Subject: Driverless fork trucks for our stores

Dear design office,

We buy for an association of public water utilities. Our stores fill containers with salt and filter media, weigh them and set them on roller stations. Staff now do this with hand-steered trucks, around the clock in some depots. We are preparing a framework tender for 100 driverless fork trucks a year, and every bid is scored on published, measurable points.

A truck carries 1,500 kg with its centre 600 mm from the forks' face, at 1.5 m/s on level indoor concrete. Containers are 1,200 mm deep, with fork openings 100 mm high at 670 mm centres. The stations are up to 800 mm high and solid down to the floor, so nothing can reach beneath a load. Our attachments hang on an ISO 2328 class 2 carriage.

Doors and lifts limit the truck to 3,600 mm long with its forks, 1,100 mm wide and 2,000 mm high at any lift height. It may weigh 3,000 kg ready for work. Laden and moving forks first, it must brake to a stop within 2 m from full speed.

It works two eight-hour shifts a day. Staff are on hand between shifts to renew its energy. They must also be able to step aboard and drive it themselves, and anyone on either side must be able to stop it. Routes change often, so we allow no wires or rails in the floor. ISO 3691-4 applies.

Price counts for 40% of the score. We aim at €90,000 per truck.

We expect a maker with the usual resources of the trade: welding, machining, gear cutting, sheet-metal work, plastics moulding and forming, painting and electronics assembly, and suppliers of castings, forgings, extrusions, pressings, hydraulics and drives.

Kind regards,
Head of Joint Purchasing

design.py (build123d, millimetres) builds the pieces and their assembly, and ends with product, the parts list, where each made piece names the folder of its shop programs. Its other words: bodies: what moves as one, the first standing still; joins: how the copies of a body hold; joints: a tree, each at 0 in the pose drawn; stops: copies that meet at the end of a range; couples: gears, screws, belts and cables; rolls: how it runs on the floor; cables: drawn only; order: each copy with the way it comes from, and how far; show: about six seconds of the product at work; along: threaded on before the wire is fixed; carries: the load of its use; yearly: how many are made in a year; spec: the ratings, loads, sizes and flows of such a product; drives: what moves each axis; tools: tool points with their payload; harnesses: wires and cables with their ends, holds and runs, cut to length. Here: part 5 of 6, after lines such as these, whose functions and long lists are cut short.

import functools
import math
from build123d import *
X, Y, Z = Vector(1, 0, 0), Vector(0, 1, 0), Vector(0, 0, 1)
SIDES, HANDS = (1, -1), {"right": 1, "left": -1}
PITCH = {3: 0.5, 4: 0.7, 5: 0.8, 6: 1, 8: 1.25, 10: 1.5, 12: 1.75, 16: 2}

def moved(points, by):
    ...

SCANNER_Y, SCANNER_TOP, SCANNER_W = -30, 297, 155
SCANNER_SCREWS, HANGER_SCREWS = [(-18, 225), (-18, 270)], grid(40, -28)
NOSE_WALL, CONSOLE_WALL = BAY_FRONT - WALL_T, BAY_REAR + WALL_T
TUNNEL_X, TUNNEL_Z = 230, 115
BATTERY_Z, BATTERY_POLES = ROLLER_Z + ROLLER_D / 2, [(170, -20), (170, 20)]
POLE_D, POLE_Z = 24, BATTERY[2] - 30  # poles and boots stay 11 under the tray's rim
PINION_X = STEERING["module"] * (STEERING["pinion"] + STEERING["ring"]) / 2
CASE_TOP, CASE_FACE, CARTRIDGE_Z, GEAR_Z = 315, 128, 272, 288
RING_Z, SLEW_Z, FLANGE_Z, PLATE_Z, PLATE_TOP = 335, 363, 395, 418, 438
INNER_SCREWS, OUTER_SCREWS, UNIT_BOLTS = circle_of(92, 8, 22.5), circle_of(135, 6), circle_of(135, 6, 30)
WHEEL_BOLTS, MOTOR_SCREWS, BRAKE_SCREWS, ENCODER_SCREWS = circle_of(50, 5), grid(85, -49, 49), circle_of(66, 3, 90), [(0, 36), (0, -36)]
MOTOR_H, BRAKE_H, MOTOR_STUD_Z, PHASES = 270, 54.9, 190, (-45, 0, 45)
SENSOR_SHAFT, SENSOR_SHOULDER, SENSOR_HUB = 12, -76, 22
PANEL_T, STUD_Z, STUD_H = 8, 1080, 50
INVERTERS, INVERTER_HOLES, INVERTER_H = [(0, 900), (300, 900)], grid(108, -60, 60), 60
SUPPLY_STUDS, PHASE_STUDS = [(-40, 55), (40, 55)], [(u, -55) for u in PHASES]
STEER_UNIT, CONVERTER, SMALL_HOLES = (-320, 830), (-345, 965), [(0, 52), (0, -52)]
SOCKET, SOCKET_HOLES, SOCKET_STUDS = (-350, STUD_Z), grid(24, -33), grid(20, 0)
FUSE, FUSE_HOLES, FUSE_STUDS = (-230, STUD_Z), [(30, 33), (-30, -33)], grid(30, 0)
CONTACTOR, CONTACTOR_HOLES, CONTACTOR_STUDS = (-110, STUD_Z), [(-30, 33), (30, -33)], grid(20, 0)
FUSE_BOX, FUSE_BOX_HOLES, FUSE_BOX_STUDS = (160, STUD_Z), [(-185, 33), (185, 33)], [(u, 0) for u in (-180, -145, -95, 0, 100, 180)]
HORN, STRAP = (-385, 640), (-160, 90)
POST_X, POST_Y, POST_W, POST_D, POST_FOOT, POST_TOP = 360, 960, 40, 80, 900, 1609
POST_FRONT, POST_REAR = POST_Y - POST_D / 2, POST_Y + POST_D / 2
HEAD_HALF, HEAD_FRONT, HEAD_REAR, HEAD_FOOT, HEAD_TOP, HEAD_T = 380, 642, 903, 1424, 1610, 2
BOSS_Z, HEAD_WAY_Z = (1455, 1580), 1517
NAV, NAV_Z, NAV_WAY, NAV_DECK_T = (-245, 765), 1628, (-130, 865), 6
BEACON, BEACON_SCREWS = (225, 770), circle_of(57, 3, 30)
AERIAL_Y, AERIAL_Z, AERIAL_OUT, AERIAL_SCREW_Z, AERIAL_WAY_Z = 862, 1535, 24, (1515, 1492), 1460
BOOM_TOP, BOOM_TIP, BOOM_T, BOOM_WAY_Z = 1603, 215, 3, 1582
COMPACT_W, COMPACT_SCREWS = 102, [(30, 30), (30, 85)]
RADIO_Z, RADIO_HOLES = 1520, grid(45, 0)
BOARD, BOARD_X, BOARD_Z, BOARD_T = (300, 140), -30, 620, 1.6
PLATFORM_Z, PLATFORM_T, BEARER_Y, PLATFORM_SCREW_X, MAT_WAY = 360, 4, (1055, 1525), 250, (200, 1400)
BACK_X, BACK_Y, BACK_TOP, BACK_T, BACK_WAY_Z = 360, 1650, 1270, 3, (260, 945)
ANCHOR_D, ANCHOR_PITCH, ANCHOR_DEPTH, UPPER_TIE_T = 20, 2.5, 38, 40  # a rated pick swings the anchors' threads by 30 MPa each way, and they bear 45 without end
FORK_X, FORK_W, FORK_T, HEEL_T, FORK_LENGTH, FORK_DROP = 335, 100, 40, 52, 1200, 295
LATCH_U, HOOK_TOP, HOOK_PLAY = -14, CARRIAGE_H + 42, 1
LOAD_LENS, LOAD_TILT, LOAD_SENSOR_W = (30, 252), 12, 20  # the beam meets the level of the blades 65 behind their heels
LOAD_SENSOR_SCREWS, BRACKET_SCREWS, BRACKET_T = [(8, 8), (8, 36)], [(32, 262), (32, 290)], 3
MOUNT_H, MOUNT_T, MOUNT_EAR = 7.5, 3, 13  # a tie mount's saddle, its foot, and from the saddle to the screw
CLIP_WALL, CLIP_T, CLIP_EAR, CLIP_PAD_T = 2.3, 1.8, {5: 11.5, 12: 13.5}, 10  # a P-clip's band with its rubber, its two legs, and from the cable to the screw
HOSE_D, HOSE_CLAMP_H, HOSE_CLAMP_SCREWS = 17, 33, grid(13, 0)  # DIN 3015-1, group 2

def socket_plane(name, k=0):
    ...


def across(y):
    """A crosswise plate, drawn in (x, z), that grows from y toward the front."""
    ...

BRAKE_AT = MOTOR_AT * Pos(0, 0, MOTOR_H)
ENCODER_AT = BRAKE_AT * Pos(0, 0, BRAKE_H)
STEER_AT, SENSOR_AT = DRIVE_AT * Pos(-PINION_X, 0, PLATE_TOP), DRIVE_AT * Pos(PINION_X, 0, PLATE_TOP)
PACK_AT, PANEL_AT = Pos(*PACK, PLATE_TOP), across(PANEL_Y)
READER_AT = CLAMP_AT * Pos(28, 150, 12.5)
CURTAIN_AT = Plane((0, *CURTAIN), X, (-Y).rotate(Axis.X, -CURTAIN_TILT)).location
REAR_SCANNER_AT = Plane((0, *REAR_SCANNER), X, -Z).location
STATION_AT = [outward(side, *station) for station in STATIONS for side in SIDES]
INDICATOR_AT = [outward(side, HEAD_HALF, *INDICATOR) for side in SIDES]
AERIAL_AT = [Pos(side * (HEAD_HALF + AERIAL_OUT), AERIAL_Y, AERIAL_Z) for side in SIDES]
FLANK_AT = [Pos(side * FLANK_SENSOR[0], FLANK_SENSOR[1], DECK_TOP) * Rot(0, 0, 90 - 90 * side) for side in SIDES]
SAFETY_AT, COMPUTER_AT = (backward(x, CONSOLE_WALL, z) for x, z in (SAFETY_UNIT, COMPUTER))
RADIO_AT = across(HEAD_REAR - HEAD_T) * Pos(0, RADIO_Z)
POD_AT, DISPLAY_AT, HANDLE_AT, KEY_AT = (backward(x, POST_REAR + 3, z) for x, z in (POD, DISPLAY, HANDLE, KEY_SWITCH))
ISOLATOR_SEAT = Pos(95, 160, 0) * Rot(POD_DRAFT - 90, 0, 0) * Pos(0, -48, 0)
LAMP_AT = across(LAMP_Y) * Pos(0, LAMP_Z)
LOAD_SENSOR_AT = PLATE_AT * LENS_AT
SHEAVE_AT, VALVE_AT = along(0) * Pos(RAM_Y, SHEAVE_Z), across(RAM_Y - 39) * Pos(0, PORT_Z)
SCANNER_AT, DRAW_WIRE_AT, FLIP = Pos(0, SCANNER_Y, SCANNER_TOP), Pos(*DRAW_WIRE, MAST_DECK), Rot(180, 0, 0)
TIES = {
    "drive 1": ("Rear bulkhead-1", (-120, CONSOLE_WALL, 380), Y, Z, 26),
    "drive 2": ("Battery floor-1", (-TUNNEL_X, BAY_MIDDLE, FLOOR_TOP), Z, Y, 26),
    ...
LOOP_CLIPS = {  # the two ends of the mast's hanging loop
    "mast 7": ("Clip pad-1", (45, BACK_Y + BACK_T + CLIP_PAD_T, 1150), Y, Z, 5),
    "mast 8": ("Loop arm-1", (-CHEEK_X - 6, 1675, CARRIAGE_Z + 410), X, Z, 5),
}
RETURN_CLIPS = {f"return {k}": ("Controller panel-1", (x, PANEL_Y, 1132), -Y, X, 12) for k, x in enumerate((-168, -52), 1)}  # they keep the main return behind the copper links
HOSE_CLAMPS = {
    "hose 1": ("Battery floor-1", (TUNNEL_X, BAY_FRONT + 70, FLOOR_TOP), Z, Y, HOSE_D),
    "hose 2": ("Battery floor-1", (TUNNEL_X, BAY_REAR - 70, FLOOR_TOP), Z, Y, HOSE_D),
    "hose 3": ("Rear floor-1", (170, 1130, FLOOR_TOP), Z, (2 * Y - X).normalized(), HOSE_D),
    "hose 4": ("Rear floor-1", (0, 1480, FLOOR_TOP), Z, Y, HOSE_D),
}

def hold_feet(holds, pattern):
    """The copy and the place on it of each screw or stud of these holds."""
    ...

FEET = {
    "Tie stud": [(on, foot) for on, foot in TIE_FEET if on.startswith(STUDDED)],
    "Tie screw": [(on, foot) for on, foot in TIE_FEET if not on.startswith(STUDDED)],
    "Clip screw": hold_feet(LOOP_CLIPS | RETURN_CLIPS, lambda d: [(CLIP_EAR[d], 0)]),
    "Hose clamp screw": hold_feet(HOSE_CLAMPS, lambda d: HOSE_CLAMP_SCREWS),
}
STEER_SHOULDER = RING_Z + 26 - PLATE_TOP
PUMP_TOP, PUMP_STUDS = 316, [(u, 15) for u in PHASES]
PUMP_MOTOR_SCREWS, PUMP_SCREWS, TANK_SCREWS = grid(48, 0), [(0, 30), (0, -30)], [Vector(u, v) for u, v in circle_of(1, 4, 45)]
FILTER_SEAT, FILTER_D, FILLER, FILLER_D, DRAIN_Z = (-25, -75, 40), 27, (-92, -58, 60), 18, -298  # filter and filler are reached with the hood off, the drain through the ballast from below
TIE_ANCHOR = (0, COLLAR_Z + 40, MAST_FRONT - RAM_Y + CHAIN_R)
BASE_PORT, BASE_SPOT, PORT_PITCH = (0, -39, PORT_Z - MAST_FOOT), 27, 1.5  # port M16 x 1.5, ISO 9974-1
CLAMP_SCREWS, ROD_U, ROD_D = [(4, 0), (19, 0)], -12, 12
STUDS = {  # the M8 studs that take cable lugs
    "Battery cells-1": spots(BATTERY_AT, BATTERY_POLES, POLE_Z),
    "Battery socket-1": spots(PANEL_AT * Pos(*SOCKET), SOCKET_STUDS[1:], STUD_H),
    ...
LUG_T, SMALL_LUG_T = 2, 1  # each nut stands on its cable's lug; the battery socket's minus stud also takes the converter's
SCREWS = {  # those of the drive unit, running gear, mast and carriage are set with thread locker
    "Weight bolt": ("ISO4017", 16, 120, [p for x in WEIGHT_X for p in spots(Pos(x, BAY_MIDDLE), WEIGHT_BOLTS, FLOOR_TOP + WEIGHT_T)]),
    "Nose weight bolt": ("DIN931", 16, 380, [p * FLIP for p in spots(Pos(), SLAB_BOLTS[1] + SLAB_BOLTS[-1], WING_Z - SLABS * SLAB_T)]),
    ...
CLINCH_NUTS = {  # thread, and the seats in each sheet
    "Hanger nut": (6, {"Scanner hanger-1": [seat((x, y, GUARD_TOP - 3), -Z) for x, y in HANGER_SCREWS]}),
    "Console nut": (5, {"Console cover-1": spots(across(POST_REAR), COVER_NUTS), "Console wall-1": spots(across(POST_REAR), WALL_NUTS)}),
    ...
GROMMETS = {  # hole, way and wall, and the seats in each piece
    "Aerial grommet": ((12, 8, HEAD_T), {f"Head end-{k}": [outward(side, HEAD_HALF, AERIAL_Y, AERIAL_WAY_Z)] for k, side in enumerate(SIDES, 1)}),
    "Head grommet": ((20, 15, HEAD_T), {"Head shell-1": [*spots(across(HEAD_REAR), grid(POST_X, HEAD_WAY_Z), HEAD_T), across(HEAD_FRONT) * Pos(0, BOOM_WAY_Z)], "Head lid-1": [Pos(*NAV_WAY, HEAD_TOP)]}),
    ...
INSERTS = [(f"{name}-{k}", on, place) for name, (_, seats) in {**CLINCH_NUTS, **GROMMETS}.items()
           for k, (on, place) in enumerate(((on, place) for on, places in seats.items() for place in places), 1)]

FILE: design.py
# The interface board's sockets, each with the units that its loom reaches and the nets of their cores; the first two nets carry the unit's current.
# V is 24 V behind that socket's own fuse, HELD is 24 V behind the stop relays, and KEY is 48 V behind the key switch.
BUS, DRIVE, ENCODER, MAT = "V GND CANH CANL", "CANH CANL STO1 STO2", "ENC_A1 ENC_B1 ENC_A2 ENC_B2", "MAT1 MAT2 MAT3 MAT4"
STATION = "V SIGNAL READY START RESTART PAUSE"  # the minus of its lamp and of its start button's light, and its three buttons, which switch V; the four stations lie in parallel
FRONT, REAR, OVERHEAD = (f"{name}1 {name}2 {name}_FIELD_A {name}_FIELD_B" for name in ("FRONT", "REAR", "CURTAIN"))
LOOMS = {
    "J1": {"traction": f"BRAKE GND V KEY {DRIVE} ENC_A1 ENC_B1", "pump": f"VALVE GND V KEY {DRIVE}", "encoder": f"V GND {ENCODER}"},
    "J2": {"rear scanner": f"V GND {REAR}", "mat": MAT, "height": BUS, "reader": BUS},
    "J3": {"station": f"{STATION} A0 A1 B0 B1", "flank": "V GND RIGHT1 RIGHT2"},
    "J4": {"station": f"{STATION} A1 A2 B1 B2", "flank": "V GND LEFT1 LEFT2"},
    "J5": {"station": f"{STATION} A4 A5 B4 B5", "indicator": "V BLINK1", "beacon": "V BEACON", "radio": "V GND RADIO_A RADIO_B"},
    "J6": {"station": f"{STATION} A2 A3 B2 B3", "indicator": "V BLINK2", "curtain": f"V GND {OVERHEAD}", "navigation": "V GND NAV_A NAV_B"},
    "J7": {"handle": BUS, "display": BUS, "stop": "A3 A4 B3 B4"},
    "J8": {"safety": f"{BUS} A0 B0 A5 B5 SAFE1 SAFE2 STO1 STO2 CHECK RELEASED {ENCODER} {MAT}"},
    "J9": {"computer": f"{BUS} NAV_A NAV_B RADIO_A RADIO_B"},
    "J10": {"converter": "VIN VIN GND GND KEY", "key fuse": "KEY_FEED", "key": "KEY_FEED KEY"},
    "J11": {"steering": f"V GND {DRIVE} KEY", "front scanner": f"V GND {FRONT}", "horn": "V HORN", "lamp": "V LAMP", "angle": f"{BUS} ANGLE_A ANGLE_B"},
    "J12": {"contactor": "HELD GND DROPPED RELEASED", "brake": "HELD BRAKE", "valve": "HELD VALVE"},
    "J13": {"scanners": f"{FRONT} {REAR} {OVERHEAD} RIGHT1 RIGHT2 LEFT1 LEFT2 ANGLE_A ANGLE_B START RESTART"},
}
LOOMS = {ref: {name: [f"V{ref[1:]}" if net == "V" else net for net in nets.split()] for name, nets in units.items()} for ref, units in LOOMS.items()}
AMPS = {"front scanner": 0.8, "contactor": 0.5, "horn": 0.8, "lamp": 0.13, "rear scanner": 0.33, "curtain": 0.33, "reader": 0.25, "flank": 0.13, "indicator": 0.2, "beacon": 0.25, "radio": 0.17,
        "navigation": 0.5, "display": 0.17, "safety": 0.3, "computer": 0.63, "station": 0.1, "encoder": 0.1, "brake": 1.7, "valve": 1.2}
FEED_AMPS = {"converter": 9.5, "key fuse": 1, "key": 1, "traction": AMPS["brake"], "pump": AMPS["valve"]}
CORE_SIZES = {"converter": "1", "contactor": "0.5", "traction": "0.34 screened", "pump": "0.34 screened", "reader": "0.25 robot", "station": "0.25", "computer": "0.25", "safety": "0.25", "scanners": "0.25"}
PINS = {  # of the standard sockets, in the order of the cores
    **dict.fromkeys(("height", "reader"), (2, 3, 4, 5)),  # CANopen, CiA 303-1
    **dict.fromkeys(("flank", "sensor", "lamp", "beacon", "radio", "navigation"), (1, 3, 4, 2)),  # IEC 60947-5-2
    **dict.fromkeys(("front scanner", "rear scanner", "curtain"), (2, 7, 5, 6, 3, 4)),
    **dict.fromkeys(("encoder", "angle"), (2, 1, 3, 4, 5, 6)),
}
CODED = {ref: {"keyed": f"{colour} sleeve and label"} for ref, colour in (("J1", "red"), ("J11", "blue"), ("J6", "white"), ("J8", "yellow"))}  # plugs of one size
COLOURS = "brown blue white black grey pink violet orange green yellow red".split()


def end(copy, place, by, k=0, kind=None, **more):
    mouth = Plane(place * socket_plane(kind or copy.rpartition("-")[0], k).location)
    return {"on": copy, "by": by, "at": list(mouth.origin), "out": list(mouth.z_dir), "row": list(mouth.x_dir), **more}


def lug(copy, k, out, rise=0):
    stud = Plane(STUDS[copy][k]).offset(rise)
    return {"on": copy, "by": "ring M8", "at": list(stud.origin), "out": list(out), "row": list(stud.z_dir)}


def harness(name, after, ends, runs, **more):
    holds = {hold: HOLDS[hold] for hold in HOLDS if any(hold in (run["via"] if isinstance(run, dict) else run) for run in runs)}
    return {"name": name, "after": after, "ends": ends, "holds": holds, "runs": runs, **more}


def loom(name, after, refs, ends, runs):
    """One cable from the board to each unit; each takes its socket's standard pins, or else the next free ones."""
    used, cables, wires = {}, [], []
    for a, b, nets in [(ref, to, nets) for ref in refs for to, nets in LOOMS[ref].items()]:
        amps, loaded = {**AMPS, **FEED_AMPS}.get(b, 0.05), list(dict.fromkeys(nets))[:2]
        size = CORE_SIZES.get(b, "0.5" if len(nets) < 3 else "0.25 screened")
        cores = [[net, str(used.get(a, 0) + k + 1), str(PINS[b][k] if b in PINS else used.get(b, 0) + k + 1), COLOURS[k % len(COLOURS)], amps / nets.count(net) if net in loaded else 0.02]
                 for k, net in enumerate(nets)]
        if len(nets) == 1:
            wires.append([nets[0], f"{a}.{cores[0][1]}", f"{b}.1", "0.75 mm2 red", amps])
        else:
            cables.append({"kind": f"{len(nets)}x{size} cable" + ", twisted pairs" * size.startswith(("0.25", "0.34")), "from": a, "to": b, "cores": cores})
        used.update({plug: used.get(plug, 0) + len(nets) for plug in (a, b)})
    return harness(name, after, {**{ref: {"board": "Interface board-1", "ref": ref, "fitted_in_place": True, **CODED.get(ref, {})} for ref in refs}, **ends}, runs, cables=cables, wires=wires)


def sleeved(*via, cover="braid"):
    return {"via": list(via), "cover": cover}


def lead(name, net, a, b, via, wire="25 mm2 flex black", amps=72, after="@panel"):
    return harness(name, after, {"a": a, "b": b}, [["a", *via, "b"]], wires=[[net, "a.1", "b.1", wire, amps]])


def flank_loom(k, hand, s):
    return loom(f"{hand.title()} flank loom", "@mast cap", [f"J{k + 2}"],
                {"station": end(f"Station box-{k + 2}", STATION_AT[k + 1], "screw", pitch=1), "flank": end(f"Flank sensor-{k}", FLANK_AT[k - 1] * Pos(0, 0, 25), "M12 4")},
                [sleeved(f"J{k + 2}", (275, 240)[k - 1], [BOARD_X + s * 160, 960, 530], f"{hand} 1", 405, [s * 262, 930, 190], f"{hand} 2", 205, f"{hand} 3"),
                 [f"{hand} 3", 215, [s * 250, 1370, 170], [s * 255, 1398, 228], "flank"],
                 [f"{hand} 3", 1250, [s * 268, 1525, 132], [s * 265, 1600, 190], [s * 315, 1610, BACK_WAY_Z[0] - 8], [s * 345, 1610, BACK_WAY_Z[0] + 3], [s * 368, 1610, 300], [s * 358, 1610, 900], [s * 385, 1610, BACK_WAY_Z[1]], "station"]])


def portal_loom(k, hand, s, ends, runs):
    return loom(f"{hand.title()} portal loom", "@head", [f"J{k + 4}"],
                {"station": end(f"Station box-{k}", STATION_AT[k - 1], "screw", pitch=1), "indicator": end(f"Indicator base-{k}", INDICATOR_AT[k - 1], "screw", pitch=2), **ends},
                [sleeved(f"J{k + 4}", (350, 295)[k - 1], [BOARD_X + s * 170, 965, 675], [s * 290, 930, 700], f"{hand} 4", 840, [s * 352, 945, 860], [s * POST_X, POST_Y, 915], [s * POST_X, 970, 1450], [s * POST_X, POST_FRONT, HEAD_WAY_Z], f"{hand} 5"),
                 [f"{hand} 4", 445, [s * 405, 940, 880], [s * 424, 955, 1100], "station"],
                 [f"{hand} 5", 145, [s * 345, 785, 1522], [s * 325, 772, 1545], [s * 340, 776, 1564], "indicator"], *runs])


def aerial_lead(k, hand, s):
    return harness(f"{hand.title()} aerial lead", "@head", {"radio": end("Radio-1", RADIO_AT, "SMA", k, fitted_in_place=True), "aerial": end(f"Aerial-{k}", AERIAL_AT[k - 1], "mould")},
                   [["radio", 390, [s * 340, AERIAL_Y, AERIAL_WAY_Z], [s * 386, AERIAL_Y, AERIAL_WAY_Z], [s * 406, AERIAL_Y, 1485], "aerial"]], cables=[{"kind": "coax RG316", "d": 2.5, "from": "radio", "to": "aerial"}])


def on_panel(copy, centre, by, k=0):
    return end(copy, PANEL_AT * Pos(*centre), by, k)


HOLDERS = {  # each kind with its holds, how it grips, and how far the bundle stands off
    "Tie mount": (TIES, "tie", MOUNT_H + 0.3), "Loop clip": (LOOP_CLIPS, "by", CLIP_WALL), "Return clip": (RETURN_CLIPS, "by", CLIP_WALL), "Hose clamp": (HOSE_CLAMPS, "by", (HOSE_CLAMP_H - HOSE_D) / 2)}
HOLDS = {hold: {how: f"{name}-{k}", "at": list(Vector(at) + up * (off + d / 2)), "along": list(way)}
         for name, (holds, how, off) in HOLDERS.items() for k, (hold, (_, at, up, way, d)) in enumerate(holds.items(), 1)}
FIXINGS = {  # the holders and their fasteners, each copy with the copy that carries it and its place
    **{name: hold_feet(holds, lambda d: [(0, 0)]) for name, (holds, *_) in HOLDERS.items()}, **FEET, "Tie nut": FEET["Tie stud"]}
HARNESSES = [
    harness("Battery cable", "Battery tray-1", {"plug": on_panel("Battery socket-1", SOCKET, "SB175"), "plus": lug("Battery cells-1", 0, -X), "minus": lug("Battery cells-1", 1, -X)},
            [["plug", 615, [-240, 610, 1075], [0, 627, 1048], "plus"], ["plug", 680, [-260, 645, 1075], [0, 667, 1048], "minus"]], wires=[["+48V", "plus.1", "plug.2", "50 mm2 flex red", 100], ["0V", "minus.1", "plug.1", "50 mm2 flex blue", 100]]),
    lead("Main return", "0V", lug("Battery socket-1", 0, Z), lug("Fuse box-1", 2, Z), [240, [-315, 345, 1132], [-240, 380, 1134], "return 1", 118, "return 2", 265, [70, 378, 1134], [145, 345, 1132]], "50 mm2 flex blue", 100),
    lead("Traction plus", "+48V", lug("Fuse box-1", 0, -Z), lug("Inverter-1", 3, Z), [125], "25 mm2 flex red"),
    lead("Traction minus", "0V", lug("Fuse box-1", 1, -Z), lug("Inverter-1", 4, Z), [111], "25 mm2 flex blue"),
    lead("Pump plus", "+48V", lug("Fuse box-1", 3, -Z), lug("Inverter-2", 3, Z), [107], "25 mm2 flex red"),
    lead("Pump minus", "0V", lug("Fuse box-1", 4, -Z), lug("Inverter-2", 4, Z), [107], "25 mm2 flex blue"),
    *[lead(f"Traction phase {net}", net, lug("Inverter-1", k, -Z), lug("Traction stator-1", k, Z), [222]) for k, net in enumerate("UVW")],
    *[lead(f"Pump phase {net}", net, lug("Inverter-2", k, -Z), lug("Pump motor-1", k, Y), [130], after="@power pack") for k, net in enumerate("UVW")],
    harness("Converter feed", "@panel", {"plus": on_panel("Main fuse-1", FUSE, "Deutsch 2"), "minus": lug("Battery socket-1", 0, -Z, LUG_T), "converter": on_panel("Converter-1", CONVERTER, "Deutsch 2", 1)},
            [["plus", 75, [-208, 368, 990], "converter"], ["minus", 245, [-340, 328, 1025], [-215, 335, 985], "converter"]],
            wires=[["+48V", "plus.1", "converter.1", "2 mm2 red", 5.5], ["0V", "minus.1", "converter.2", "2 mm2 blue", 5.5]]),
    harness("Steering feed", "@panel", {"a": on_panel("Fuse box-1", FUSE_BOX, "Deutsch 2"), "b": on_panel("Steering controller-1", STEER_UNIT, "Deutsch 2", 1)},
            [sleeved("a", 295, [-60, 355, 992], [-150, 350, 970], [-175, 355, 890], "b", cover="twisted")], wires=[["+48V", "a.1", "b.1", "2 mm2 red", 12], ["0V", "a.2", "b.2", "2 mm2 blue", 12]]),
    harness("Steering motor cable", "@panel", {"a": on_panel("Steering controller-1", STEER_UNIT, "M17 8", 2), "b": end("Steering motor-1", STEER_AT, "M17 8")}, [["a", 235, [-300, 335, 665], [-335, 265, 653], "b"]],
            cables=[{"kind": "8x0.25 hybrid motor cable", "d": 9, "from": "a", "to": "b", "cores": [
                [net, str(k + 1), str(k + 1), COLOURS[k] + " 2.5 mm2" * (k < 3), 12 if k < 3 else 0.25 if net in ("GND", "STEER_BRAKE") else 0.02] for k, net in enumerate("U V W +5V GND DATA_A DATA_B STEER_BRAKE".split())]}]),
    harness("Lift hose", "@mast cap", {"pack": end("Valve block-1", PACK_AT, "fitting", 1), "cylinder": end("Burst valve-1", VALVE_AT, "fitting")},
            [["pack", 435, [TUNNEL_X, 318, 190], [TUNNEL_X, 410, TUNNEL_Z - 10], "hose 1", 322, "hose 2", 345, [TUNNEL_X, 885, TUNNEL_Z - 15], "hose 3", 410, "hose 4", 315, [0, 1626, 150], "cylinder"]],
            cables=[{"kind": "hydraulic hose DN10", "d": 17, "from": "pack", "to": "cylinder"}]),
    loom("Drive loom", "@mast cap", ["J1", "J10", "J11", "J12"],
         {"front scanner": end("Front scanner-1", SCANNER_AT, "M12 8"), "horn": end("Horn-1", across(NOSE_WALL) * Pos(*HORN), "Deutsch 2"), "lamp": end("Hood lamp-1", LAMP_AT, "M8 3"),
          "traction": on_panel("Inverter-1", INVERTERS[0], "Micro-Fit 2x5"), "pump": on_panel("Inverter-2", INVERTERS[1], "Micro-Fit 2x5"),
          "steering": on_panel("Steering controller-1", STEER_UNIT, "Micro-Fit 2x6"), "contactor": on_panel("Contactor-1", CONTACTOR, "Superseal 4"), "converter": on_panel("Converter-1", CONVERTER, "Mini-Fit 2x3"),
          "brake": end("Brake body-1", BRAKE_AT, "Deutsch 2"), "encoder": end("Encoder body-1", ENCODER_AT, "M12 8"), "key fuse": on_panel("Main fuse-1", FUSE, "Deutsch 2", 1),
          "valve": end("Valve block-1", PACK_AT, "Deutsch 2"), "angle": end("Steering sensor-1", SENSOR_AT, "M12 8"), "key": end("Key switch-1", KEY_AT, "screw", pitch=8)},
         [sleeved("J1", 265, [-45, 972, 510], "drive 1"), sleeved("J10", 280, [-5, 965, 510], "drive 1"), sleeved("J11", 240, [-85, 968, 515], "drive 1"), sleeved("J12", 230, [-122, 962, 520], "drive 1"),
          ["key", 485, [-205, 912, 690], [-205, 910, 540], "drive 1"],
          sleeved("drive 1", 590, [-190, 955, 200], [-TUNNEL_X, 885, TUNNEL_Z - 10], "drive 2", 535, [-TUNNEL_X, 410, TUNNEL_Z - 5], [-240, 345, 190], "drive 3", 330, [-250, 378, 440], "drive 4"),
          ["drive 3", 270, [-272, 372, 440], [-262, 378, 540], "horn"],
          ["drive 3", 305, [-235, 355, 400], [-210, 320, 320], "drive 7", 240, [-220, 90, 255], [-180, 38, 248], "front scanner"],
          ["drive 4", 200, [-180, 375, 780], "steering"], ["drive 4", 200, [-120, 372, 735], "traction"], ["drive 4", 255, [-170, 330, 722], [-150, 240, 724], "brake"],
          ["drive 4", 320, [-160, 330, 760], [-125, 238, 767], "encoder"], ["drive 4", 700, [-165, 320, 800], [-90, 240, 1050], [-10, 215, 1135], "lamp"],
          ["drive 4", 225, "drive 5", 150, [-180, 372, 935], "converter"], ["drive 5", 170, "contactor"], ["drive 5", 165, [-175, 378, 970], "key fuse"],
          ["drive 4", 350, [-110, 386, 715], "drive 6", 165, [210, 372, 745], "pump"], ["drive 6", 225, [215, 340, 680], "valve"], ["drive 6", 310, [190, 330, 700], [PINION_X, 235, 610], "angle"]]),
    loom("Mast loom", "@mast cap", ["J2"],
         {"rear scanner": end("Rear scanner-1", REAR_SCANNER_AT, "M12 8", kind="Compact scanner"), "mat": end("Switch mat-1", Pos(0, 0, PLATFORM_Z), "M8 4"),
          "height": end("Height encoder-1", DRAW_WIRE_AT, "M12 5"), "reader": end("Code reader-1", READER_AT, "M12 5")},
         [sleeved("J2", 215, [48, 962, 525], "mast 1", 500, [190, 935, 220], [262, 1020, 112], "mast 2", 366, "mast 3"), ["mast 2", 435, [225, 1300, 150], "mat"],
          ["mast 3", 440, [170, 1580, 130], [45, 1630, 200], [35, 1690, 210], "rear scanner"], ["mast 3", 375, [235, 1580, 150], [238, 1625, 270], [242, 1690, 295], "height"],
          ["mast 3", 570, [190, 1620, 130], [140, 1666, 280], "mast 4", 340, "mast 5", 340, "mast 6", 165, [92, 1668, 1205], "mast 7", 800, [45, 1668, 915], [-43, 1671, 830], [-131, 1674, 915], "mast 8",
           315, [-170, 1700, 1265], [-250, 1740, 1215], [-300, 1785, 1205], "reader"]]),
    harness("Load sensor lead", "@mast cap", {"reader": end("Code reader-1", READER_AT, "M12 4", 1), "sensor": end("Load sensor-1", LOAD_SENSOR_AT, "M12 4")},
            [["reader", 290, [-235, 1820, 1210], [-215, 1815, 1120], [-203, 1855, 1095], "mast 9"], sleeved("mast 9", 380, [-170, 1885, 1260], [-60, 1920, 1260], "sensor", cover="conduit 10")],
            cables=[{"kind": "3x0.25 cable", "from": "reader", "to": "sensor", "cores": [[net, str(pin), str(pin), colour, 0.02] for net, pin, colour in zip(("V2", "GND", "LOAD"), PINS["sensor"], ("brown", "blue", "black"))]}]),
    *[wired(k, hand, side) for wired in (flank_loom, aerial_lead) for k, (hand, side) in enumerate(HANDS.items(), 1)],
    portal_loom(1, "right", 1, {"beacon": end("Beacon base-1", Pos(*BEACON, HEAD_TOP), "M8 3"), "radio": end("Radio-1", RADIO_AT, "M12 4", fitted_in_place=True)},
                [["right 5", 225, [320, 785, 1505], [245, 770, 1515], "beacon"], ["right 5", 325, [320, 790, 1490], [220, 860, 1520], "radio"]]),
    portal_loom(2, "left", -1, {"curtain": end("Curtain scanner-1", CURTAIN_AT, "M12 8", kind="Compact scanner", fitted_in_place=True),
                                "navigation": end("Navigation base-1", Pos(*NAV, NAV_Z), "M12 5", fitted_in_place=True)},
                [["left 5", 515, [-300, 765, 1515], [-60, 725, 1578], [0, HEAD_FRONT, BOOM_WAY_Z], "boom 1", 165, "boom 2", 110, "curtain"],
                 ["left 5", 535, [-310, 788, 1502], [-160, 850, 1530], [*NAV_WAY, HEAD_TOP], [-160, 900, 1665], [-220, 925, 1665], "navigation"]]),
    loom("Console loom", "@head", ["J7"],
         {"handle": end("Handle base-1", HANDLE_AT, "mould"), "display": end("Display-1", DISPLAY_AT, "mould"), "stop": end("Driver stop button-1", POD_AT * ISOLATOR_SEAT, "mould")},
         [["J7", 175, [0, 958, 710], "console 1", 265, "console 2", 300, [-60, 955, 1150], [-150, 952, 1225], "handle"], ["console 1", 225, [45, 925, 850], [95, 945, 800], "display"],
          ["console 1", 550, [-30, 970, 880], [-220, 1000, 930], [-325, 1040, 1010], "stop"]]),
    loom("Safety controller lead", "@mast cap", ["J8"], {"safety": end("Safety controller-1", SAFETY_AT, "Micro-Fit 2x11")}, [["J8", 255, [-52, 962, 715], "safety"]]),
    loom("Scanner lead", "@mast cap", ["J13"], {"scanners": end("Safety controller-1", SAFETY_AT, "Micro-Fit 2x10", 1)}, [["J13", 260, [-102, 962, 715], "scanners"]]),
    loom("Computer lead", "@mast cap", ["J9"], {"computer": end("Computer-1", COMPUTER_AT, "Micro-Fit 2x4")}, [["J9", 285, [65, 955, 700], [140, 922, 780], "computer"]]),
]


# ======================================================================== pieces

GREY, YELLOW, DARK = "#494e59 paint", "#e8b00c paint", "#26282c paint"
S235, S355, DC01, C45, CRMO, MNCR = "mild steel S235", "structural steel S355", "steel DC01", "steel C45", "alloy steel 42CrMo4", "case-hardening steel 16MnCr5"


def made(material, finish, names):
    return {name: {"folder": name.lower().replace(" ", "_"), "material": material, "finish": finish} for name in names.split(", ")}


def unit(bought, *parts):
    """The parts of one bought unit: name, material, finish, grams and threads."""
    return {name: {"bought": bought, "material": material, "finish": finish, "grams": grams, **({"threads": threads} if threads else {})} for name, material, finish, grams, *threads in parts}


def thread(d, at, way, length, male=False, pitch=None):
    return {"male": male, "d": d, "pitch": pitch or PITCH[d], "from": list(at), "to": list(Vector(at) + way * length)}


def stud_threads(points, height):
    return [thread(8, (u, v, height), Z, 14, True) for u, v in points]


def side_threads(d, x, points, depth):
    return [thread(d, (side * x, u, v), X * -side, depth) for side in SIDES for u, v in points]


PIECES = {
    **made(S355, GREY, "Battery floor, Front bulkhead, Rear bulkhead, Drive plate, Right drive wing, Left drive wing, Recess wall, Sill, Rear floor, Inner arm, Outer arm, Arm end, Arm deck, Mast bulkhead, Mast deck"),
    **made(S235, GREY, "Skirt, Roller rail, Top rail, Cover rail, Corner stay, Pillar, Pillar cap, Wall lug, Bogie stop, Sensor pad, Scanner lug, Bearer, Right back post, Left back post, "
           "Nut plate, Post cap, Back rail, Side strip, Counterweight, Right nose weight, Left nose weight, Retainer pocket, Platform, "
           "Portal post, Portal cap, Portal pad, Portal rail, Head boss, Navigation deck, Levelling plate"),
    **made(DC01, GREY, "Backrest, Service cover, Scanner guard, Guard roof, Scanner hanger, Portal panel, Console cover, Console wall, Head shell, Head rib, Head end, Head lid, Boom cheek, Boom top, Boom root, Aerial bracket"),
    **made(DC01, DARK, "Console shelf"),
    **made(S235, "#3a3c42 paint", "Shield"),
    **made(DC01, YELLOW, "Battery lid, Sensor fender"),
    **made(S355, YELLOW, "Retainer"),
    **made(S355, YELLOW, "Mast channel, Mast foot, Lower tie, Upper tie, Mast cap, Carriage plate, Lower fork bar, Upper fork bar, Carriage cheek, Carriage wing, Chain lug, Loop arm, Guide stub"),
    **made(S355, DARK, "Rocker, Cylinder base, Cylinder barrel, Cylinder head, Cylinder collar, Crosshead, Crosshead cheek"),
    **made(S355, "blackened steel", "Case cover, Case lid, Drive flange, Gland, Seal washer"),
    **made(S355, "steel", "Stop tube"),
    **made(C45, "steel", "Bearing spacer"),
    **made(C45, "zinc steel", "Reader rod"),
    **made(S235, "zinc steel", "Keeper"),
    **made(C45, "blackened steel", "Cartridge, Sensor pinion, Sheave"),
    **made(CRMO, "blackened steel", "Load axle, Bogie pin, Sheave pin, Ring gear"),
    **made(CRMO, "ground steel", "Wheel shaft"),
    **made(MNCR, "ground steel", "Helical gear, Motor pinion, Steering pinion"),
    **made("hardened shaft steel", "chrome", "Piston rod"),
    **made("cast iron", "cast iron", "Piston"),
    **made("cast iron", DARK, "Gear case"),
    **made(C45, "steel", "Axle spacer"),
    **made("aluminium 5052-H32", "aluminium", "Controller panel, Data plate"),
    **made("aluminium 6061-T6", "aluminium", "Reader clamp"),
    **made("copper", "copper", "Copper link"),
    **made("ABS", "#e8b00c plastic", "Hood"),
    **made("ABS", "#50555f plastic", "Right corner, Left corner, Lamp pod, Hood hook"),
    **made("ABS", "black plastic", "Control pod"),
    **made("rubber EPDM", "black rubber", "Socket gasket"),
    **made("FR4", "green", "Interface board"),
    **made(S355, GREY, "Front drive lug, Rear drive lug"),
    **made(S235, GREY, "Clip pad, Station plate, Step guard"),
    **made(DC01, YELLOW, "Sensor bracket"),
    **unit("truck drive wheel 250 x 90, cast Vulkollan polyurethane 92 Shore A on a steel rim, 5 x M12 on 100, 1900 kg at 6 km/h",
           ("Drive rim", "steel", "phosphated steel", 6300), ("Drive tyre", "polyurethane", "#8a4a30 rubber", 1950)),
    **unit("truck load wheel 150 x 95, cast Vulkollan polyurethane 92 Shore A on a steel hub for two 6205, 1200 kg at 6 km/h",
           ("Load hub", "steel", "phosphated steel", 6500), ("Load tyre", "polyurethane", "#b9ab94 rubber", 830)),
    **unit("forged fork arm 100 x 40 x 1200 to ISO 2330, upset heel, class 2 hooks, drop 295, crack tested, 1000 kg at 600",
           ("Fork", "tempered boron steel", DARK, 64500, thread(20, (LATCH_U, HOOK_TOP, FORK_W / 2), -Y, 32, False, 1.5))),
    **unit("fork latch M20 x 1.5 with captive hardened pin 15, travel 14, and compression spring 1.1 x 13, free length 45, 1.25 N/mm",
           ("Latch body", "steel", "zinc steel", 50, thread(20, (0, 0, 0), -Z, 28, True, 1.5)), ("Latch spring", "spring steel", "steel", 3), ("Fork pin", CRMO, "zinc steel", 100)),
    **unit("rubber-faced thrust pad 40, M10 stud with hexagon socket and locking patch", ("Thrust pad", "rubber NBR", "black rubber", 30, thread(10, (0, 0, 4), Z, 10, True))),
    **unit("lead-acid traction battery 48 V 465 Ah, 24 cells 3 PzS in a steel tray", ("Battery tray", "steel", "#3d4149 paint", 118000),
           ("Battery cells", "lead and PP", "black plastic", 672000, *stud_threads(BATTERY_POLES, POLE_Z))),
    **unit("insulating battery pole boot for a 50 mm2 lug, acid-proof", ("Pole boot", "rubber EPDM", "black rubber", 16)),
    **unit("steel conveyor roller 50 x 428, 15 mm spindle", ("Battery roller", "steel", "zinc steel", 2300)),
    **unit("three-phase traction motor 48 V 3 kW, 2050 rpm, 14 N m, with sealed bearing neck and splined shaft", ("Traction stator", "aluminium, iron and copper", "aluminium", 20200, *[thread(6, (u, v, MOTOR_H), -Z, 14) for u, v in BRAKE_SCREWS],
           *[thread(8, (x, 100, MOTOR_STUD_Z), Y, 14, True) for x in PHASES]), ("Traction rotor", "steel", "steel", 10000, thread(6, (0, 0, GEAR_Z - PLATE_Z), Z, 16))),
    **unit("truck motor brake with encoder pad and socket, spring-applied, 32 N m, 24 V 40 W", ("Brake body", S235, "zinc steel", 3800, *[thread(4, (u, v, BRAKE_H), -Z, 10) for u, v in ENCODER_SCREWS]),
           ("Brake disc", "steel hub, aluminium disc with linings", "black linings", 415)),
    **unit("hollow-shaft safety encoder 58 mm, two channels, 24 V", ("Encoder body", "aluminium", "aluminium", 220), ("Encoder disc", "stainless steel", "steel", 50)),
    **unit("lapped spiral bevel gear pair 11:47, module 3, face 24, case-hardened", ("Crown wheel", MNCR, "ground steel", 1850), ("Bevel pinion", MNCR, "ground steel", 510, thread(10, (0, 0, 176.5), -Z, 22))),
    **unit("taper roller bearing 32008, 40 x 68 x 19", ("Axle bearing cup", "bearing steel 100Cr6", "ground steel", 89), ("Axle bearing cone", "bearing steel 100Cr6", "ground steel", 181)),
    **unit("taper roller bearing 30205, 25 x 52 x 16.25", ("Pinion bearing cup", "bearing steel 100Cr6", "ground steel", 50), ("Pinion bearing cone", "bearing steel 100Cr6", "ground steel", 100),
           ("Cover bearing cup", "bearing steel 100Cr6", "ground steel", 50), ("Cover bearing cone", "bearing steel 100Cr6", "ground steel", 100)),
    **unit("sealed crossed roller slewing bearing 160 x 295 x 35, outer ring tapped M12", ("Slewing inner ring", "bearing steel", "ground steel", 4850),
           ("Slewing outer ring", "bearing steel", "ground steel", 6550, *[thread(12, (u, v, 35), -Z, 35) for u, v in OUTER_SCREWS + UNIT_BOLTS])),
    **unit("steering gear motor 48 V 0.6 kW with planetary gearbox 40:1, 65 N m, splined shaft, serial encoder and spring-applied brake 2 N m, 48 V 10 W", ("Steering motor", "steel and aluminium", "black paint", 7600),
           ("Steering output", "steel", "steel", 1400, thread(8, (0, 0, STEER_SHOULDER - 23), Z, 20))),
    **unit("multi-turn absolute safety encoder 58 mm, PL d, two independent channels (CANopen and a safe data link), keyed shaft, 24 V", ("Steering sensor", "aluminium", "aluminium", 560),
           ("Sensor shaft", "stainless steel", "steel", 200, thread(5, (0, 0, SENSOR_SHOULDER - SENSOR_HUB + 0.5), Z, 12))),
    **unit("hydraulic power pack 48 V 3.5 kW, 15 l/min, 140 bar, with check, relief and lowering valves, return filter, dipstick and drain", ("Valve block", "aluminium", "aluminium", 4600,
           thread(FILTER_D, FILTER_SEAT, Y, 14, False, 2), thread(FILLER_D, FILLER, -Z, 12, False, 1.5),
           *[thread(8, (u, v, 0), Z, 14) for u, v in PUMP_SCREWS], *[thread(5, way * 62 - Z * 8, -way, 12) for way in TANK_SCREWS]),
           ("Pump motor", "aluminium, iron and copper", "black paint", 19000, *stud_threads(PUMP_STUDS, PUMP_TOP), *[thread(8, (u, v, 60), Z, 18) for u, v in PUMP_MOTOR_SCREWS]),
           ("Gear pump", "aluminium", "aluminium", 2600), ("Oil tank", "HDPE", "white plastic", 2600, thread(12, (0, 0, DRAIN_Z), Z, 11, False, 1.5)),
           ("Oil filter", "steel", "zinc steel", 110, thread(FILTER_D, (0, 0, 0), -Z, 12, True, 2)), ("Filler cap", "PA6", "black plastic", 25, thread(FILLER_D, (0, 0, 0), -Z, 10, True, 1.5)),
           ("Drain plug", "steel", "zinc steel", 20, thread(12, (0, 0, 0), -Z, 10, True, 1.5))),

    **unit("AC motor controller 48 V 250 A peak, CANopen, with precharge from its key input, two-channel safe torque off and a low-side coil driver", ("Inverter", "aluminium and PBT", "black plastic", 2800, *stud_threads(SUPPLY_STUDS + PHASE_STUDS, INVERTER_H))),
    **unit("steering controller 48 V 40 A peak, CANopen, with precharge from its key input, serial encoder input and two-channel safe torque off that also closes the motor's brake", ("Steering controller", "aluminium", "black paint", 800)),
    **unit("isolated DC converter 48 V to 24 V, 300 W, with 48 V remote on input", ("Converter", "aluminium", "aluminium", 900)),
    **unit("battery socket SB175 on a stud block, 48 V 175 A", ("Battery socket", "PC and copper", "blue plastic", 380, *stud_threads(SOCKET_STUDS, STUD_H))),
    **unit("fuse holder with 160 A main fuse, 10 A control fuse and 3 A key fuse", ("Main fuse", "PBT and copper", "black plastic", 260, *stud_threads(FUSE_STUDS, STUD_H))),
    **unit("main contactor 200 A with mirror contact to IEC 60947-4-1, coil 24 V", ("Contactor", "PBT and copper", "black plastic", 620, *stud_threads(CONTACTOR_STUDS, STUD_H))),
    **unit("two-pole distribution block with fuses 100 A, 100 A and 15 A", ("Fuse box", "PBT and copper", "black plastic", 1100, *stud_threads(FUSE_BOX_STUDS, STUD_H))),
    **unit("disc horn 24 V 20 W", ("Horn", "steel", "black paint", 280)),
    **unit("antistatic strap 30 x 105", ("Earthing strap", "rubber", "black rubber", 20)),
    **unit("safety laser scanner 190 degrees, 24 V 19 W, field sets switched over a safe data link", ("Front scanner", "aluminium", "#e3cf1e paint", 2400, *side_threads(6, SCANNER_W / 2, moved(SCANNER_SCREWS, (-SCANNER_Y, -SCANNER_TOP)), 12)),
           ("Front optics", "PC", "black plastic", 780), ("Front optics cap", "aluminium", "#e3cf1e paint", 120)),
    **unit("compact safety laser scanner 270 degrees, 24 V 8 W, field sets switched over a safe data link", ("Curtain scanner", "aluminium", DARK, 1050, *side_threads(5, COMPACT_W / 2, COMPACT_SCREWS, 11)),
           ("Rear scanner", "aluminium", "#e3cf1e paint", 1050, *side_threads(5, COMPACT_W / 2, COMPACT_SCREWS, 11)), ("Scanner optics", "PC", "black plastic", 150)),
    **unit("flank laser sensor 24 V 3 W, two safety outputs", ("Flank sensor", "aluminium and PC", "black plastic", 280)),
    **unit("navigation laser scanner with motor, 360 degrees, 8 Hz, 24 V 12 W", ("Navigation base", "aluminium", "#4c4e57 paint", 1700), ("Navigation head", "aluminium", "#4c4e57 paint", 400)),
    **unit("flashing beacon 24 V 6 W", ("Beacon base", "ABS", "black plastic", 220), ("Beacon lens", "PC", "#f26a0a plastic", 90)),
    **unit("indicator lamp, amber, 24 V 5 W", ("Indicator base", "ABS", "black plastic", 50), ("Indicator", "PC", "#f26a0a plastic", 80)),
    **unit("oval warning lamp, amber, 24 V 3 W", ("Hood lamp", "PC", "#f26a0a plastic", 70)),
    **unit("control station with two-channel emergency stop, three buttons and signal lamp, 24 V", ("Station box", "PC", "#d9d9d4 plastic", 380), ("Stop button", "PA6", "#d8342a plastic", 45),
           ("Start button", "PC", "#2a86f0 plastic", 15), ("Reset button", "PC", "#c9b21e plastic", 15), ("Pause button", "PC", "#c8c8d0 plastic", 15), ("Station lamp", "PC", "#ffae12 plastic", 20)),
    **unit("one-piece emergency stop switch with lead, 22 mm, two channels", ("Driver stop button", "PA6", "#d8342a plastic", 60, thread(22, (0, 0, 0), -Z, 16, True, 1.5)),
           ("Driver stop nut", "PA6", "black plastic", 3, thread(22, (0, 0, 0), Z, 6, False, 1.5))),
    **unit("one-piece key switch, 22 mm, one contact, 60 V 5 A", ("Key switch", "zinc alloy", "chrome", 70, thread(22, (0, 0, -3), -Z, 13, True, 1.5)),
           ("Key switch nut", "PA6", "black plastic", 3, thread(22, (0, 0, 0), Z, 6, False, 1.5))),
    **unit("steering and travel handle, CANopen, 24 V", ("Handle base", "PA6-GF30", "black plastic", 600), ("Handle wheel", "PA6-GF30", "black plastic", 550)),
    **unit("operator display with keys, CANopen, 24 V 4 W", ("Display", "ABS", "black plastic", 650), ("Display screen", "glass", "#7fb52a plastic", 50)),
    **unit("modular safety controller with speed monitor and scanner links, 24 V 6 W", ("Safety controller", "PC", "#e3cf1e plastic", 850)),
    **unit("navigation computer 24 V 15 W", ("Computer", "aluminium", "aluminium", 1300)),
    **unit("WLAN client 24 V 4 W", ("Radio", "aluminium", "aluminium", 350, *[thread(5, (u, v, 0), Z, 10) for u, v in RADIO_HOLES])),
    **unit("rod aerial 2.4 GHz, M10 stud", ("Aerial", "brass and TPU", "black plastic", 45, thread(10, (0, 0, 0), -Z, 10, True))),
    **unit("safety switch mat 776 x 630, 560 wide at the front, with foot switch, four-wire, 24 V", ("Switch mat", "rubber NBR", "#3a3c40 rubber", 4500)),
    **unit("self-adhesive ribbed rubber tread 140 x 180 x 2", ("Step tread", "rubber NBR", "black rubber", 55)),
    **unit("draw-wire encoder 1250 mm, CANopen, 24 V", ("Height encoder", "aluminium", "aluminium", 520)),
    **unit("draw-wire end with M4 stud", ("Wire eye", "stainless steel", "steel", 5, thread(4, (0, 0, 0), -Z, 6, True))),
    **unit("bar code reader 24 V 5 W, CANopen, with a sensor input and visor", ("Code reader", "aluminium", "#2f6fc4 paint", 320, thread(ROD_D, (0, 0, 0), Y, 15))),
    **unit("time-of-flight photocell, 50 to 1500 mm on any surface, taught switching distance, laser class 1, swivel M12 socket, 24 V",
           ("Load sensor", "PBT", "black plastic", 60, *[thread(4, (LOAD_SENSOR_W / 2, u, v), -X, 9) for u, v in LOAD_SENSOR_SCREWS])),
    **unit("self-adhesive amber reflector 64 x 44", ("Reflector", "acrylic", "#b8600e plastic", 10)),
    **unit("combined mast roller bearing 107.7, bore 50, with side thrust head", ("Guide race", "bearing steel", "ground steel", 820), ("Guide roller", "bearing steel", "ground steel", 1000)),
    **unit("rubber buffer 30 x 36, M8 stud", ("Buffer", "rubber NR", "black rubber", 45, thread(8, (0, 0, 0), -Z, 10, True))),
    **unit("leaf chain anchor bolt M20, grade 10.9, rolled thread, for BL 644", ("Chain anchor", "steel", "blackened steel", 280, thread(ANCHOR_D, (0, 0, 16), -Z, 50, True, ANCHOR_PITCH))),
    **unit("leaf chain adjusting bolt M20 x 100, grade 10.9, rolled thread, for BL 644", ("Chain adjuster", "steel", "blackened steel", 400, thread(ANCHOR_D, (0, 0, 16), -Z, 100, True, ANCHOR_PITCH))),
    **unit("hose-burst valve with adjustable stud M16 x 1.5 and sealing lock nut, 250 bar", ("Burst valve", "steel", "zinc steel", 290, thread(16, (0, 0, 11), -Z, 23, True, PORT_PITCH)),
           ("Burst valve nut", "steel", "zinc steel", 14, thread(16, (0, 0, 0), Z, 8, False, PORT_PITCH))),
    **unit("taper screw plug DIN906 M12x1.5, steel, hexagon socket 6", ("Oil plug", S235, "blackened steel", 7, thread(12, (0, 0, 0), -Z, 10, True, 1.5))),  # its taper of 1:16 seals; drawn straight
    **unit("rotary shaft seal 50 x 62 x 7, type A, nbr", ("Axle seal", "rubber NBR", "black rubber", 12)),
    **unit("rotary shaft seal 55 x 70 x 8, type A, nbr", ("Input seal", "rubber NBR", "black rubber", 17)),
    **unit("gearbox breather M10 x 1 with splash baffle", ("Breather", "brass", "brass", 20, thread(10, (0, 0, 0), -Z, 8, True, 1))),
    **unit("piston seal 53 x 63 x 7, polyurethane u-cup, 400 bar", ("Piston seal", "TPU", "blue plastic", 6)),
    **unit("rod wiper 50 x 58 x 7, nbr", ("Wiper", "rubber NBR", "black rubber", 6)),
    **unit("wrapped composite bush 50 x 55 x 40", ("Guide bush", "steel, bronze and PTFE", "bronze", 100)),
    **unit("wrapped composite bush 25 x 28 x 40", ("Sheave bush", "steel, bronze and PTFE", "bronze", 37)),
    **unit("flanged composite bush 22 x 25 x 11.5", ("Pivot bush", "steel, bronze and PTFE", "bronze", 13)),
    **unit("shaft circlip DIN 471 25 x 1.2, groove 23.9 x 1.3", ("Circlip", "spring steel", "blackened steel", 2)),
    **unit("support ring 25 x 33 x 3", ("Wheel spacer", "steel", "steel", 8)),
    **unit("shaft end washer 13 x 32 x 5", ("Axle washer", "steel", "zinc steel", 26)),
    **unit("shaft end washer 5.3 x 18 x 2", ("Sensor washer", "steel", "zinc steel", 4)),
    **unit("support ring 25 x 42 x 2, hardened", ("Crown washer", "steel", "steel", 14)),
    **unit("large washer 10.5 x 34 x 2.5", ("Gear washer", "steel", "zinc steel", 16)),
    **unit("shaft end washer 8.4 x 28 x 4", ("Steering washer", "steel", "zinc steel", 17)),
    **unit("heavy washer 8.4 x 28 x 4", ("Head washer", "steel", "zinc steel", 17)),
    **unit("shaft end washer 6.4 x 22 x 3", ("Motor pinion washer", "steel", "zinc steel", 8)),
    **unit("shim ring 55 x 68 x 0.5, steel, DIN 988", ("Axle shim", "steel", "steel", 5)),  # their thickness sets backlash and preload
    **unit("shim ring 42 x 52 x 0.5, steel, DIN 988", ("Cover shim", "steel", "steel", 3)),
    **unit("shim ring 25 x 35 x 0.5, steel, DIN 988", ("Pinion shim", "steel", "steel", 2)),  # sets the tooth contact
    **unit("shim ring 50 x 62 x 2, steel, DIN 988", ("Guide shim", "steel", "steel", 16)),  # chosen from 0.5 to 3.5 to suit the welded mast, for 0.3 of play a side
    **unit("parallel key DIN6885 A 6 x 6 x 20", ("Brake key", C45, "steel", 5)),
    **unit("parallel key DIN6885 A 4 x 4 x 16", ("Sensor key", C45, "steel", 2)),
    **unit("flanged compression limiter 6.4 x 8.6 x 4.6, flange 14", ("Cover sleeve", "steel", "blackened steel", 2)),
    **unit("male-female hexagon standoff M3 x 12 + 6", ("Standoff", "brass", "brass", 2, thread(3, (0, 0, -12), -Z, 6, True), thread(3, (0, 0, 0), -Z, 7))),
    **{name: {"bought": f"rubber grommet for a {hole} mm hole, {hole} x {way}, {t} mm panel", "material": "rubber", "finish": "black rubber", "flexible": True}
       for name, ((hole, way, t), _) in GROMMETS.items()},
    **{name: {"bought": f"CLINCH M{d}"} for name, (d, _) in CLINCH_NUTS.items()},
    **unit("screw-fixed cable tie mount 27 x 16, for M5", ("Tie mount", "PA6", "black plastic", 2)),
    **unit("weld stud M5 x 10, ISO 13918 PT, steel 4.8, copper plated", ("Tie stud", S235, "steel", 1.5, thread(5, (0, 0, 2), Z, 8, True))),
    **unit("P-clip 5 mm, band 12 wide, rubber-lined steel, for M5", ("Loop clip", "steel", "zinc steel", 6)),
    **unit("P-clip 12 mm, band 12 wide, rubber-lined steel, for M5", ("Return clip", "steel", "zinc steel", 9)),
    **unit("hose clamp 17 mm, DIN 3015-1 group 2, with cover plate", ("Hose clamp", "PP", "black plastic", 50)),
    **unit("slotted spring pin ISO 8752 10 x 40", ("Drive plate pin", "spring steel", "blackened steel", 15)),
    **{name: {"bought": size} for name, size in (("Wheel bearing inner", "BEARING 6205"), ("Wheel bearing outer", "BEARING 6205"),
       ("Levelling stud", "ROD M6x40"), ("Cover O-ring", "ORING 145.5x2.5"), ("Lid dowel", "ISO2338 6x20"), ("Piston stud", "ROD M12x35"),
       ("Tie nut", "ISO4032 M5"), ("Navigation nut", "ISO4032 M6"), ("Link nut", "ISO4032 M8"), ("Terminal nut", "ISO4032 M8"), ("Anchor nut", "ISO4032 M20"), ("Anchor lock nut", "ISO4035 M20"), ("Aerial nut", "ISO4035 M10"),
       ("Strip nut", "ISO4032 M10"), ("Reader nut", "ISO4035 M12"))},
    **{name: {"bought": f"{standard} {'' if standard == 'TAPPING' else 'M'}{d}x{length}"} for name, (standard, d, length, _) in SCREWS.items()},
}
PIECES["Upper tie"]["threads"] = [thread(ANCHOR_D, TIE_ANCHOR, -Y, ANCHOR_DEPTH, False, ANCHOR_PITCH)]
PIECES["Cylinder base"]["threads"] = [thread(16, BASE_PORT, Y, 16, False, PORT_PITCH)]
PIECES["Nose weight bolt"].update(material="steel 8.8", finish="zinc steel", grams=630, threads=[thread(16, Z * -SCREWS["Nose weight bolt"][2], Z, 57, True)])


# ======================================================================== bodies, joins and joints

def named(text):
    """Copies from a list such as "Sill, Rocker-2, Wall lug-1..6"; a bare name is its first copy."""
    copies = []
    for item in text.split(", "):
        name, _, numbers = item.rpartition("-")
        if item.startswith("@") or not numbers[0].isdigit():
            copies.append(item if item.startswith("@") else f"{item}-1")
        else:
            first, *last = map(int, numbers.split(".."))
            copies += [f"{name}-{k}" for k in range(first, max([first, *last]) + 1)]
    return copies


def joined(how, one, others):
    return [[a, b, how] for a in named(one) for b in named(others)]


def hinge(name, on, at, axis, **more):
    return {"name": name, "type": "hinge", "on": on, "moves": name, "at": list(at), "axis": list(axis), **more}


BODIES = {
    "chassis": ["Battery floor-1"],
    "steer": named("Gear case, Case cover, Cover O-ring, Oil plug-1..2, Axle seal, Axle shim, Cover shim, Axle bearing cup, Cover bearing cup, Cartridge, Pinion bearing cup-1..2, Case lid, Lid dowel-1..2, Input seal, Breather, "
                   "Ring gear, Slewing inner ring, Case cover screw-1..8, Cartridge screw-1..4, Case lid screw-1..5, Inner ring screw-1..8"),
    "drive": named("Wheel shaft, Axle bearing cone, Axle spacer, Crown wheel, Crown washer, Cover bearing cone, Axle washer, Axle bolt, Drive rim, Drive tyre, Wheel bolt-1..5"),
    "lay shaft": named("Bevel pinion, Pinion shim, Pinion bearing cone-1..2, Bearing spacer, Helical gear, Gear washer, Gear screw"),
    "traction rotor": named("Traction rotor, Motor pinion, Motor pinion washer, Motor pinion screw, Brake disc, Brake key, Encoder disc"),
    "steering pinion": named("Steering output, Steering pinion, Steering washer, Steering pinion screw"),
    "sensor pinion": named("Sensor shaft, Sensor key, Sensor pinion, Sensor washer, Sensor pinion screw"),
    "lift": named("Carriage plate, Lower fork bar, Upper fork bar, Carriage cheek-1..2, Carriage wing-1..2, Chain lug, Loop arm, Guide stub-1..4, Guide shim-1..4, Guide race-1..4, "
                  "Fork-1..2, Latch body-1..2, Latch spring-1..2, Fork pin-1..2, Fork stop screw-1..2, Carriage screw-1..2, Reader clamp, Reader rod, "
                  "Reader nut, Code reader, Wire eye, Load sensor, Sensor bracket, Sensor side screw-1..2, Sensor fender, Reflector, "
                  "Chain adjuster, Anchor nut, Anchor lock nut-2..3, Clamp screw-1..2, Rod set screw, Load sensor screw-1..4"),
    "ram": named("Piston, Piston seal, Seal washer, Seal washer screw-1..2, Piston stud, Piston rod, Stop tube, Crosshead, Crosshead cheek-1..2, Crosshead bolt, Sheave pin, Circlip-1..2, Pin set screw-1..2"),
    "sheave": named("Sheave, Sheave bush"),
    "navigation head": ["Navigation head-1"],
    **{f"guide roller {k}": [f"Guide roller-{k}"] for k in range(1, 5)},
    **{f"bogie {k}": named(f"Rocker-{2 * k - 1}..{2 * k}, Pivot bush-{2 * k - 1}..{2 * k}, Load axle-{2 * k - 1}..{2 * k}, Wheel bearing inner-{4 * k - 3}..{4 * k}, Wheel spacer-{4 * k - 3}..{4 * k}") for k in (1, 2)},
    **{f"load wheel {k}": named(f"Load hub-{k}, Load tyre-{k}, Wheel bearing outer-{2 * k - 1}..{2 * k}") for k in range(1, 5)},
}
BODIES["lift"] += [f"{name}-{k}" for name, copies in FIXINGS.items() for k, (on, _) in enumerate(copies, 1) if on in BODIES["lift"]]

# Bushes, seals and dowels are sold oversize for their H7 seats; they are drawn at their nominal size
JOINS = [  # all welds are MAG welds, but for the stud welds
    *joined("weld", "Battery floor", "Front bulkhead, Rear bulkhead, Sill-1..2"),
    *joined("weld", "Front bulkhead", "Skirt, Rear drive lug, Roller rail-1, Sill-1..2, Top rail-1..2, Cover rail"),
    *joined("weld", "Rear bulkhead", "Roller rail-2, Sill-1..2, Top rail-1..2, Pillar-1..2, Rear floor, Inner arm-1..2"),
    *joined("weld", "Skirt", "Corner stay-1..2, Strip nut-1..2, Front drive lug-1..2, Recess wall"),
    *joined("weld", "Right drive wing, Left drive wing", "Front bulkhead, Skirt"),
    *joined("weld", "Right drive wing", "Front drive lug-1"),
    *joined("weld", "Left drive wing", "Front drive lug-2"),
    *joined("weld", "Inner arm-1..2", "Rear floor, Mast bulkhead, Mast deck, Bearer-1..2"),
    *joined("weld", "Mast deck", "Mast bulkhead, Scanner lug-1..2"),
    *joined("weld", "Right back post, Left back post", "Back rail, Backrest"),
    *joined("weld", "Portal post-1..2", "Portal rail, Portal panel"),
    *joined("weld", "Head shell", "Head end-1..2, Head rib-1..2, Boom cheek-1..2, Boom root, Navigation deck"),
    *joined("weld", "Boom top", "Boom cheek-1..2"),
    *joined("weld", "Scanner guard", "Guard roof"),
    *joined("weld", "Mast channel-1..2", "Mast foot, Lower tie, Upper tie"),
    *joined("weld", "Cylinder barrel", "Cylinder base, Cylinder head, Cylinder collar"),
    *joined("weld", "Crosshead", "Crosshead cheek-1..2"),
    *joined("weld", "Carriage plate", "Lower fork bar, Upper fork bar, Carriage cheek-1..2, Carriage wing-1..2, Chain lug"),
    *joined("weld", "Carriage cheek-2", "Loop arm"),
    *[join for k, post in ((1, "Right back post"), (2, "Left back post")) for join in (
        *joined("weld", f"Pillar-{k}", f"Sill-{k}, Pillar cap-{k}, Wall lug-{k}, Wall lug-{k + 2}, Wall lug-{k + 4}"),
        *joined("weld", f"Outer arm-{k}", f"Sill-{k}, Arm end-{k}, Arm deck-{k}"),
        *joined("weld", f"Inner arm-{k}", f"Arm end-{k}, Arm deck-{k}, Bogie stop-{k}"),
        *joined("weld", f"Arm deck-{k}", f"Sensor pad-{k}, Step guard-{k}, {post}"),
        *joined("glue", f"Step tread-{k}", f"Arm deck-{k}"),
        *joined("weld", post, f"Nut plate-{k}, Post cap-{k}"),
        *joined("weld", f"Portal post-{k}", f"Portal cap-{k}, Portal pad-{2 * k - 1}..{2 * k}, Head boss-{k}, Head boss-{k + 2}, Wall lug-{k + 6}, Wall lug-{k + 8}"),
        *joined("weld", f"Carriage cheek-{k}", f"Carriage wing-{k}, Guide stub-{2 * k - 1}..{2 * k}"),
        *joined("press", f"Rocker-{2 * k - 1}..{2 * k}", f"Load axle-{2 * k - 1}..{2 * k}"),
        *joined("weld", f"Sill-{k}", f"Retainer pocket-{k}"))],
    *[join for k in range(1, 5) for join in (
        *joined("press", f"Load hub-{k}", f"Wheel bearing outer-{2 * k - 1}..{2 * k}"),
        *joined("press", f"Guide race-{k}", f"Guide stub-{k}"),
        *joined("press", f"Pivot bush-{k}", f"Rocker-{k}"))],
    *[join for k in (1, 2) for join in joined("press", f"Drive plate pin-{k}", f"Drive plate, Front drive lug-{k}")],
    *joined("press", "Pole boot-1..2", "Battery cells"),
    *joined("press", "Gear case", "Axle seal, Axle bearing cup-1, Lid dowel-1..2"),
    *joined("press", "Case cover", "Cover bearing cup"),
    *joined("press", "Wheel shaft", "Axle bearing cone, Cover bearing cone"),
    *joined("press", "Cartridge", "Pinion bearing cup-1..2"),
    *joined("press", "Bevel pinion", "Pinion bearing cone-1..2"),
    *joined("press", "Case lid", "Input seal"),
    *joined("press", "Traction rotor", "Encoder disc"),  # the encoder's own collar clamps it
    *joined("press", "Gland", "Guide bush, Wiper"),
    *joined("press", "Sheave", "Sheave bush"),
    *joined("snap", "Circlip-1..2", "Sheave pin"),
    *[[copy, on, "snap" if "grommet" in copy else "press"] for copy, on, _ in INSERTS],
    *joined("rests", "Stop tube", "Piston"),
    *joined("rests", "Battery roller-1..5", "Roller rail-1..2"),
    *joined("rests", "Battery tray", "Battery roller-1..5"),
    *joined("rests", "Battery lid", "Front bulkhead, Rear bulkhead"),
    *joined("glue", "Hood", "Hood hook-1..2, Lamp pod"),
    *joined("glue", "Portal panel", "Data plate-1..2"),
    *joined("glue", "Switch mat", "Platform"),
    *joined("glue", "Socket gasket", "Front bulkhead"),
    *joined("glue", "Reflector", "Carriage wing"),
    *joined("weld", "Backrest", "Clip pad"),
    *[[f"Tie stud-{k}", on, "weld"] for k, (on, _) in enumerate(FEET["Tie stud"], 1)],
]

BOGIE_ROCK = 4
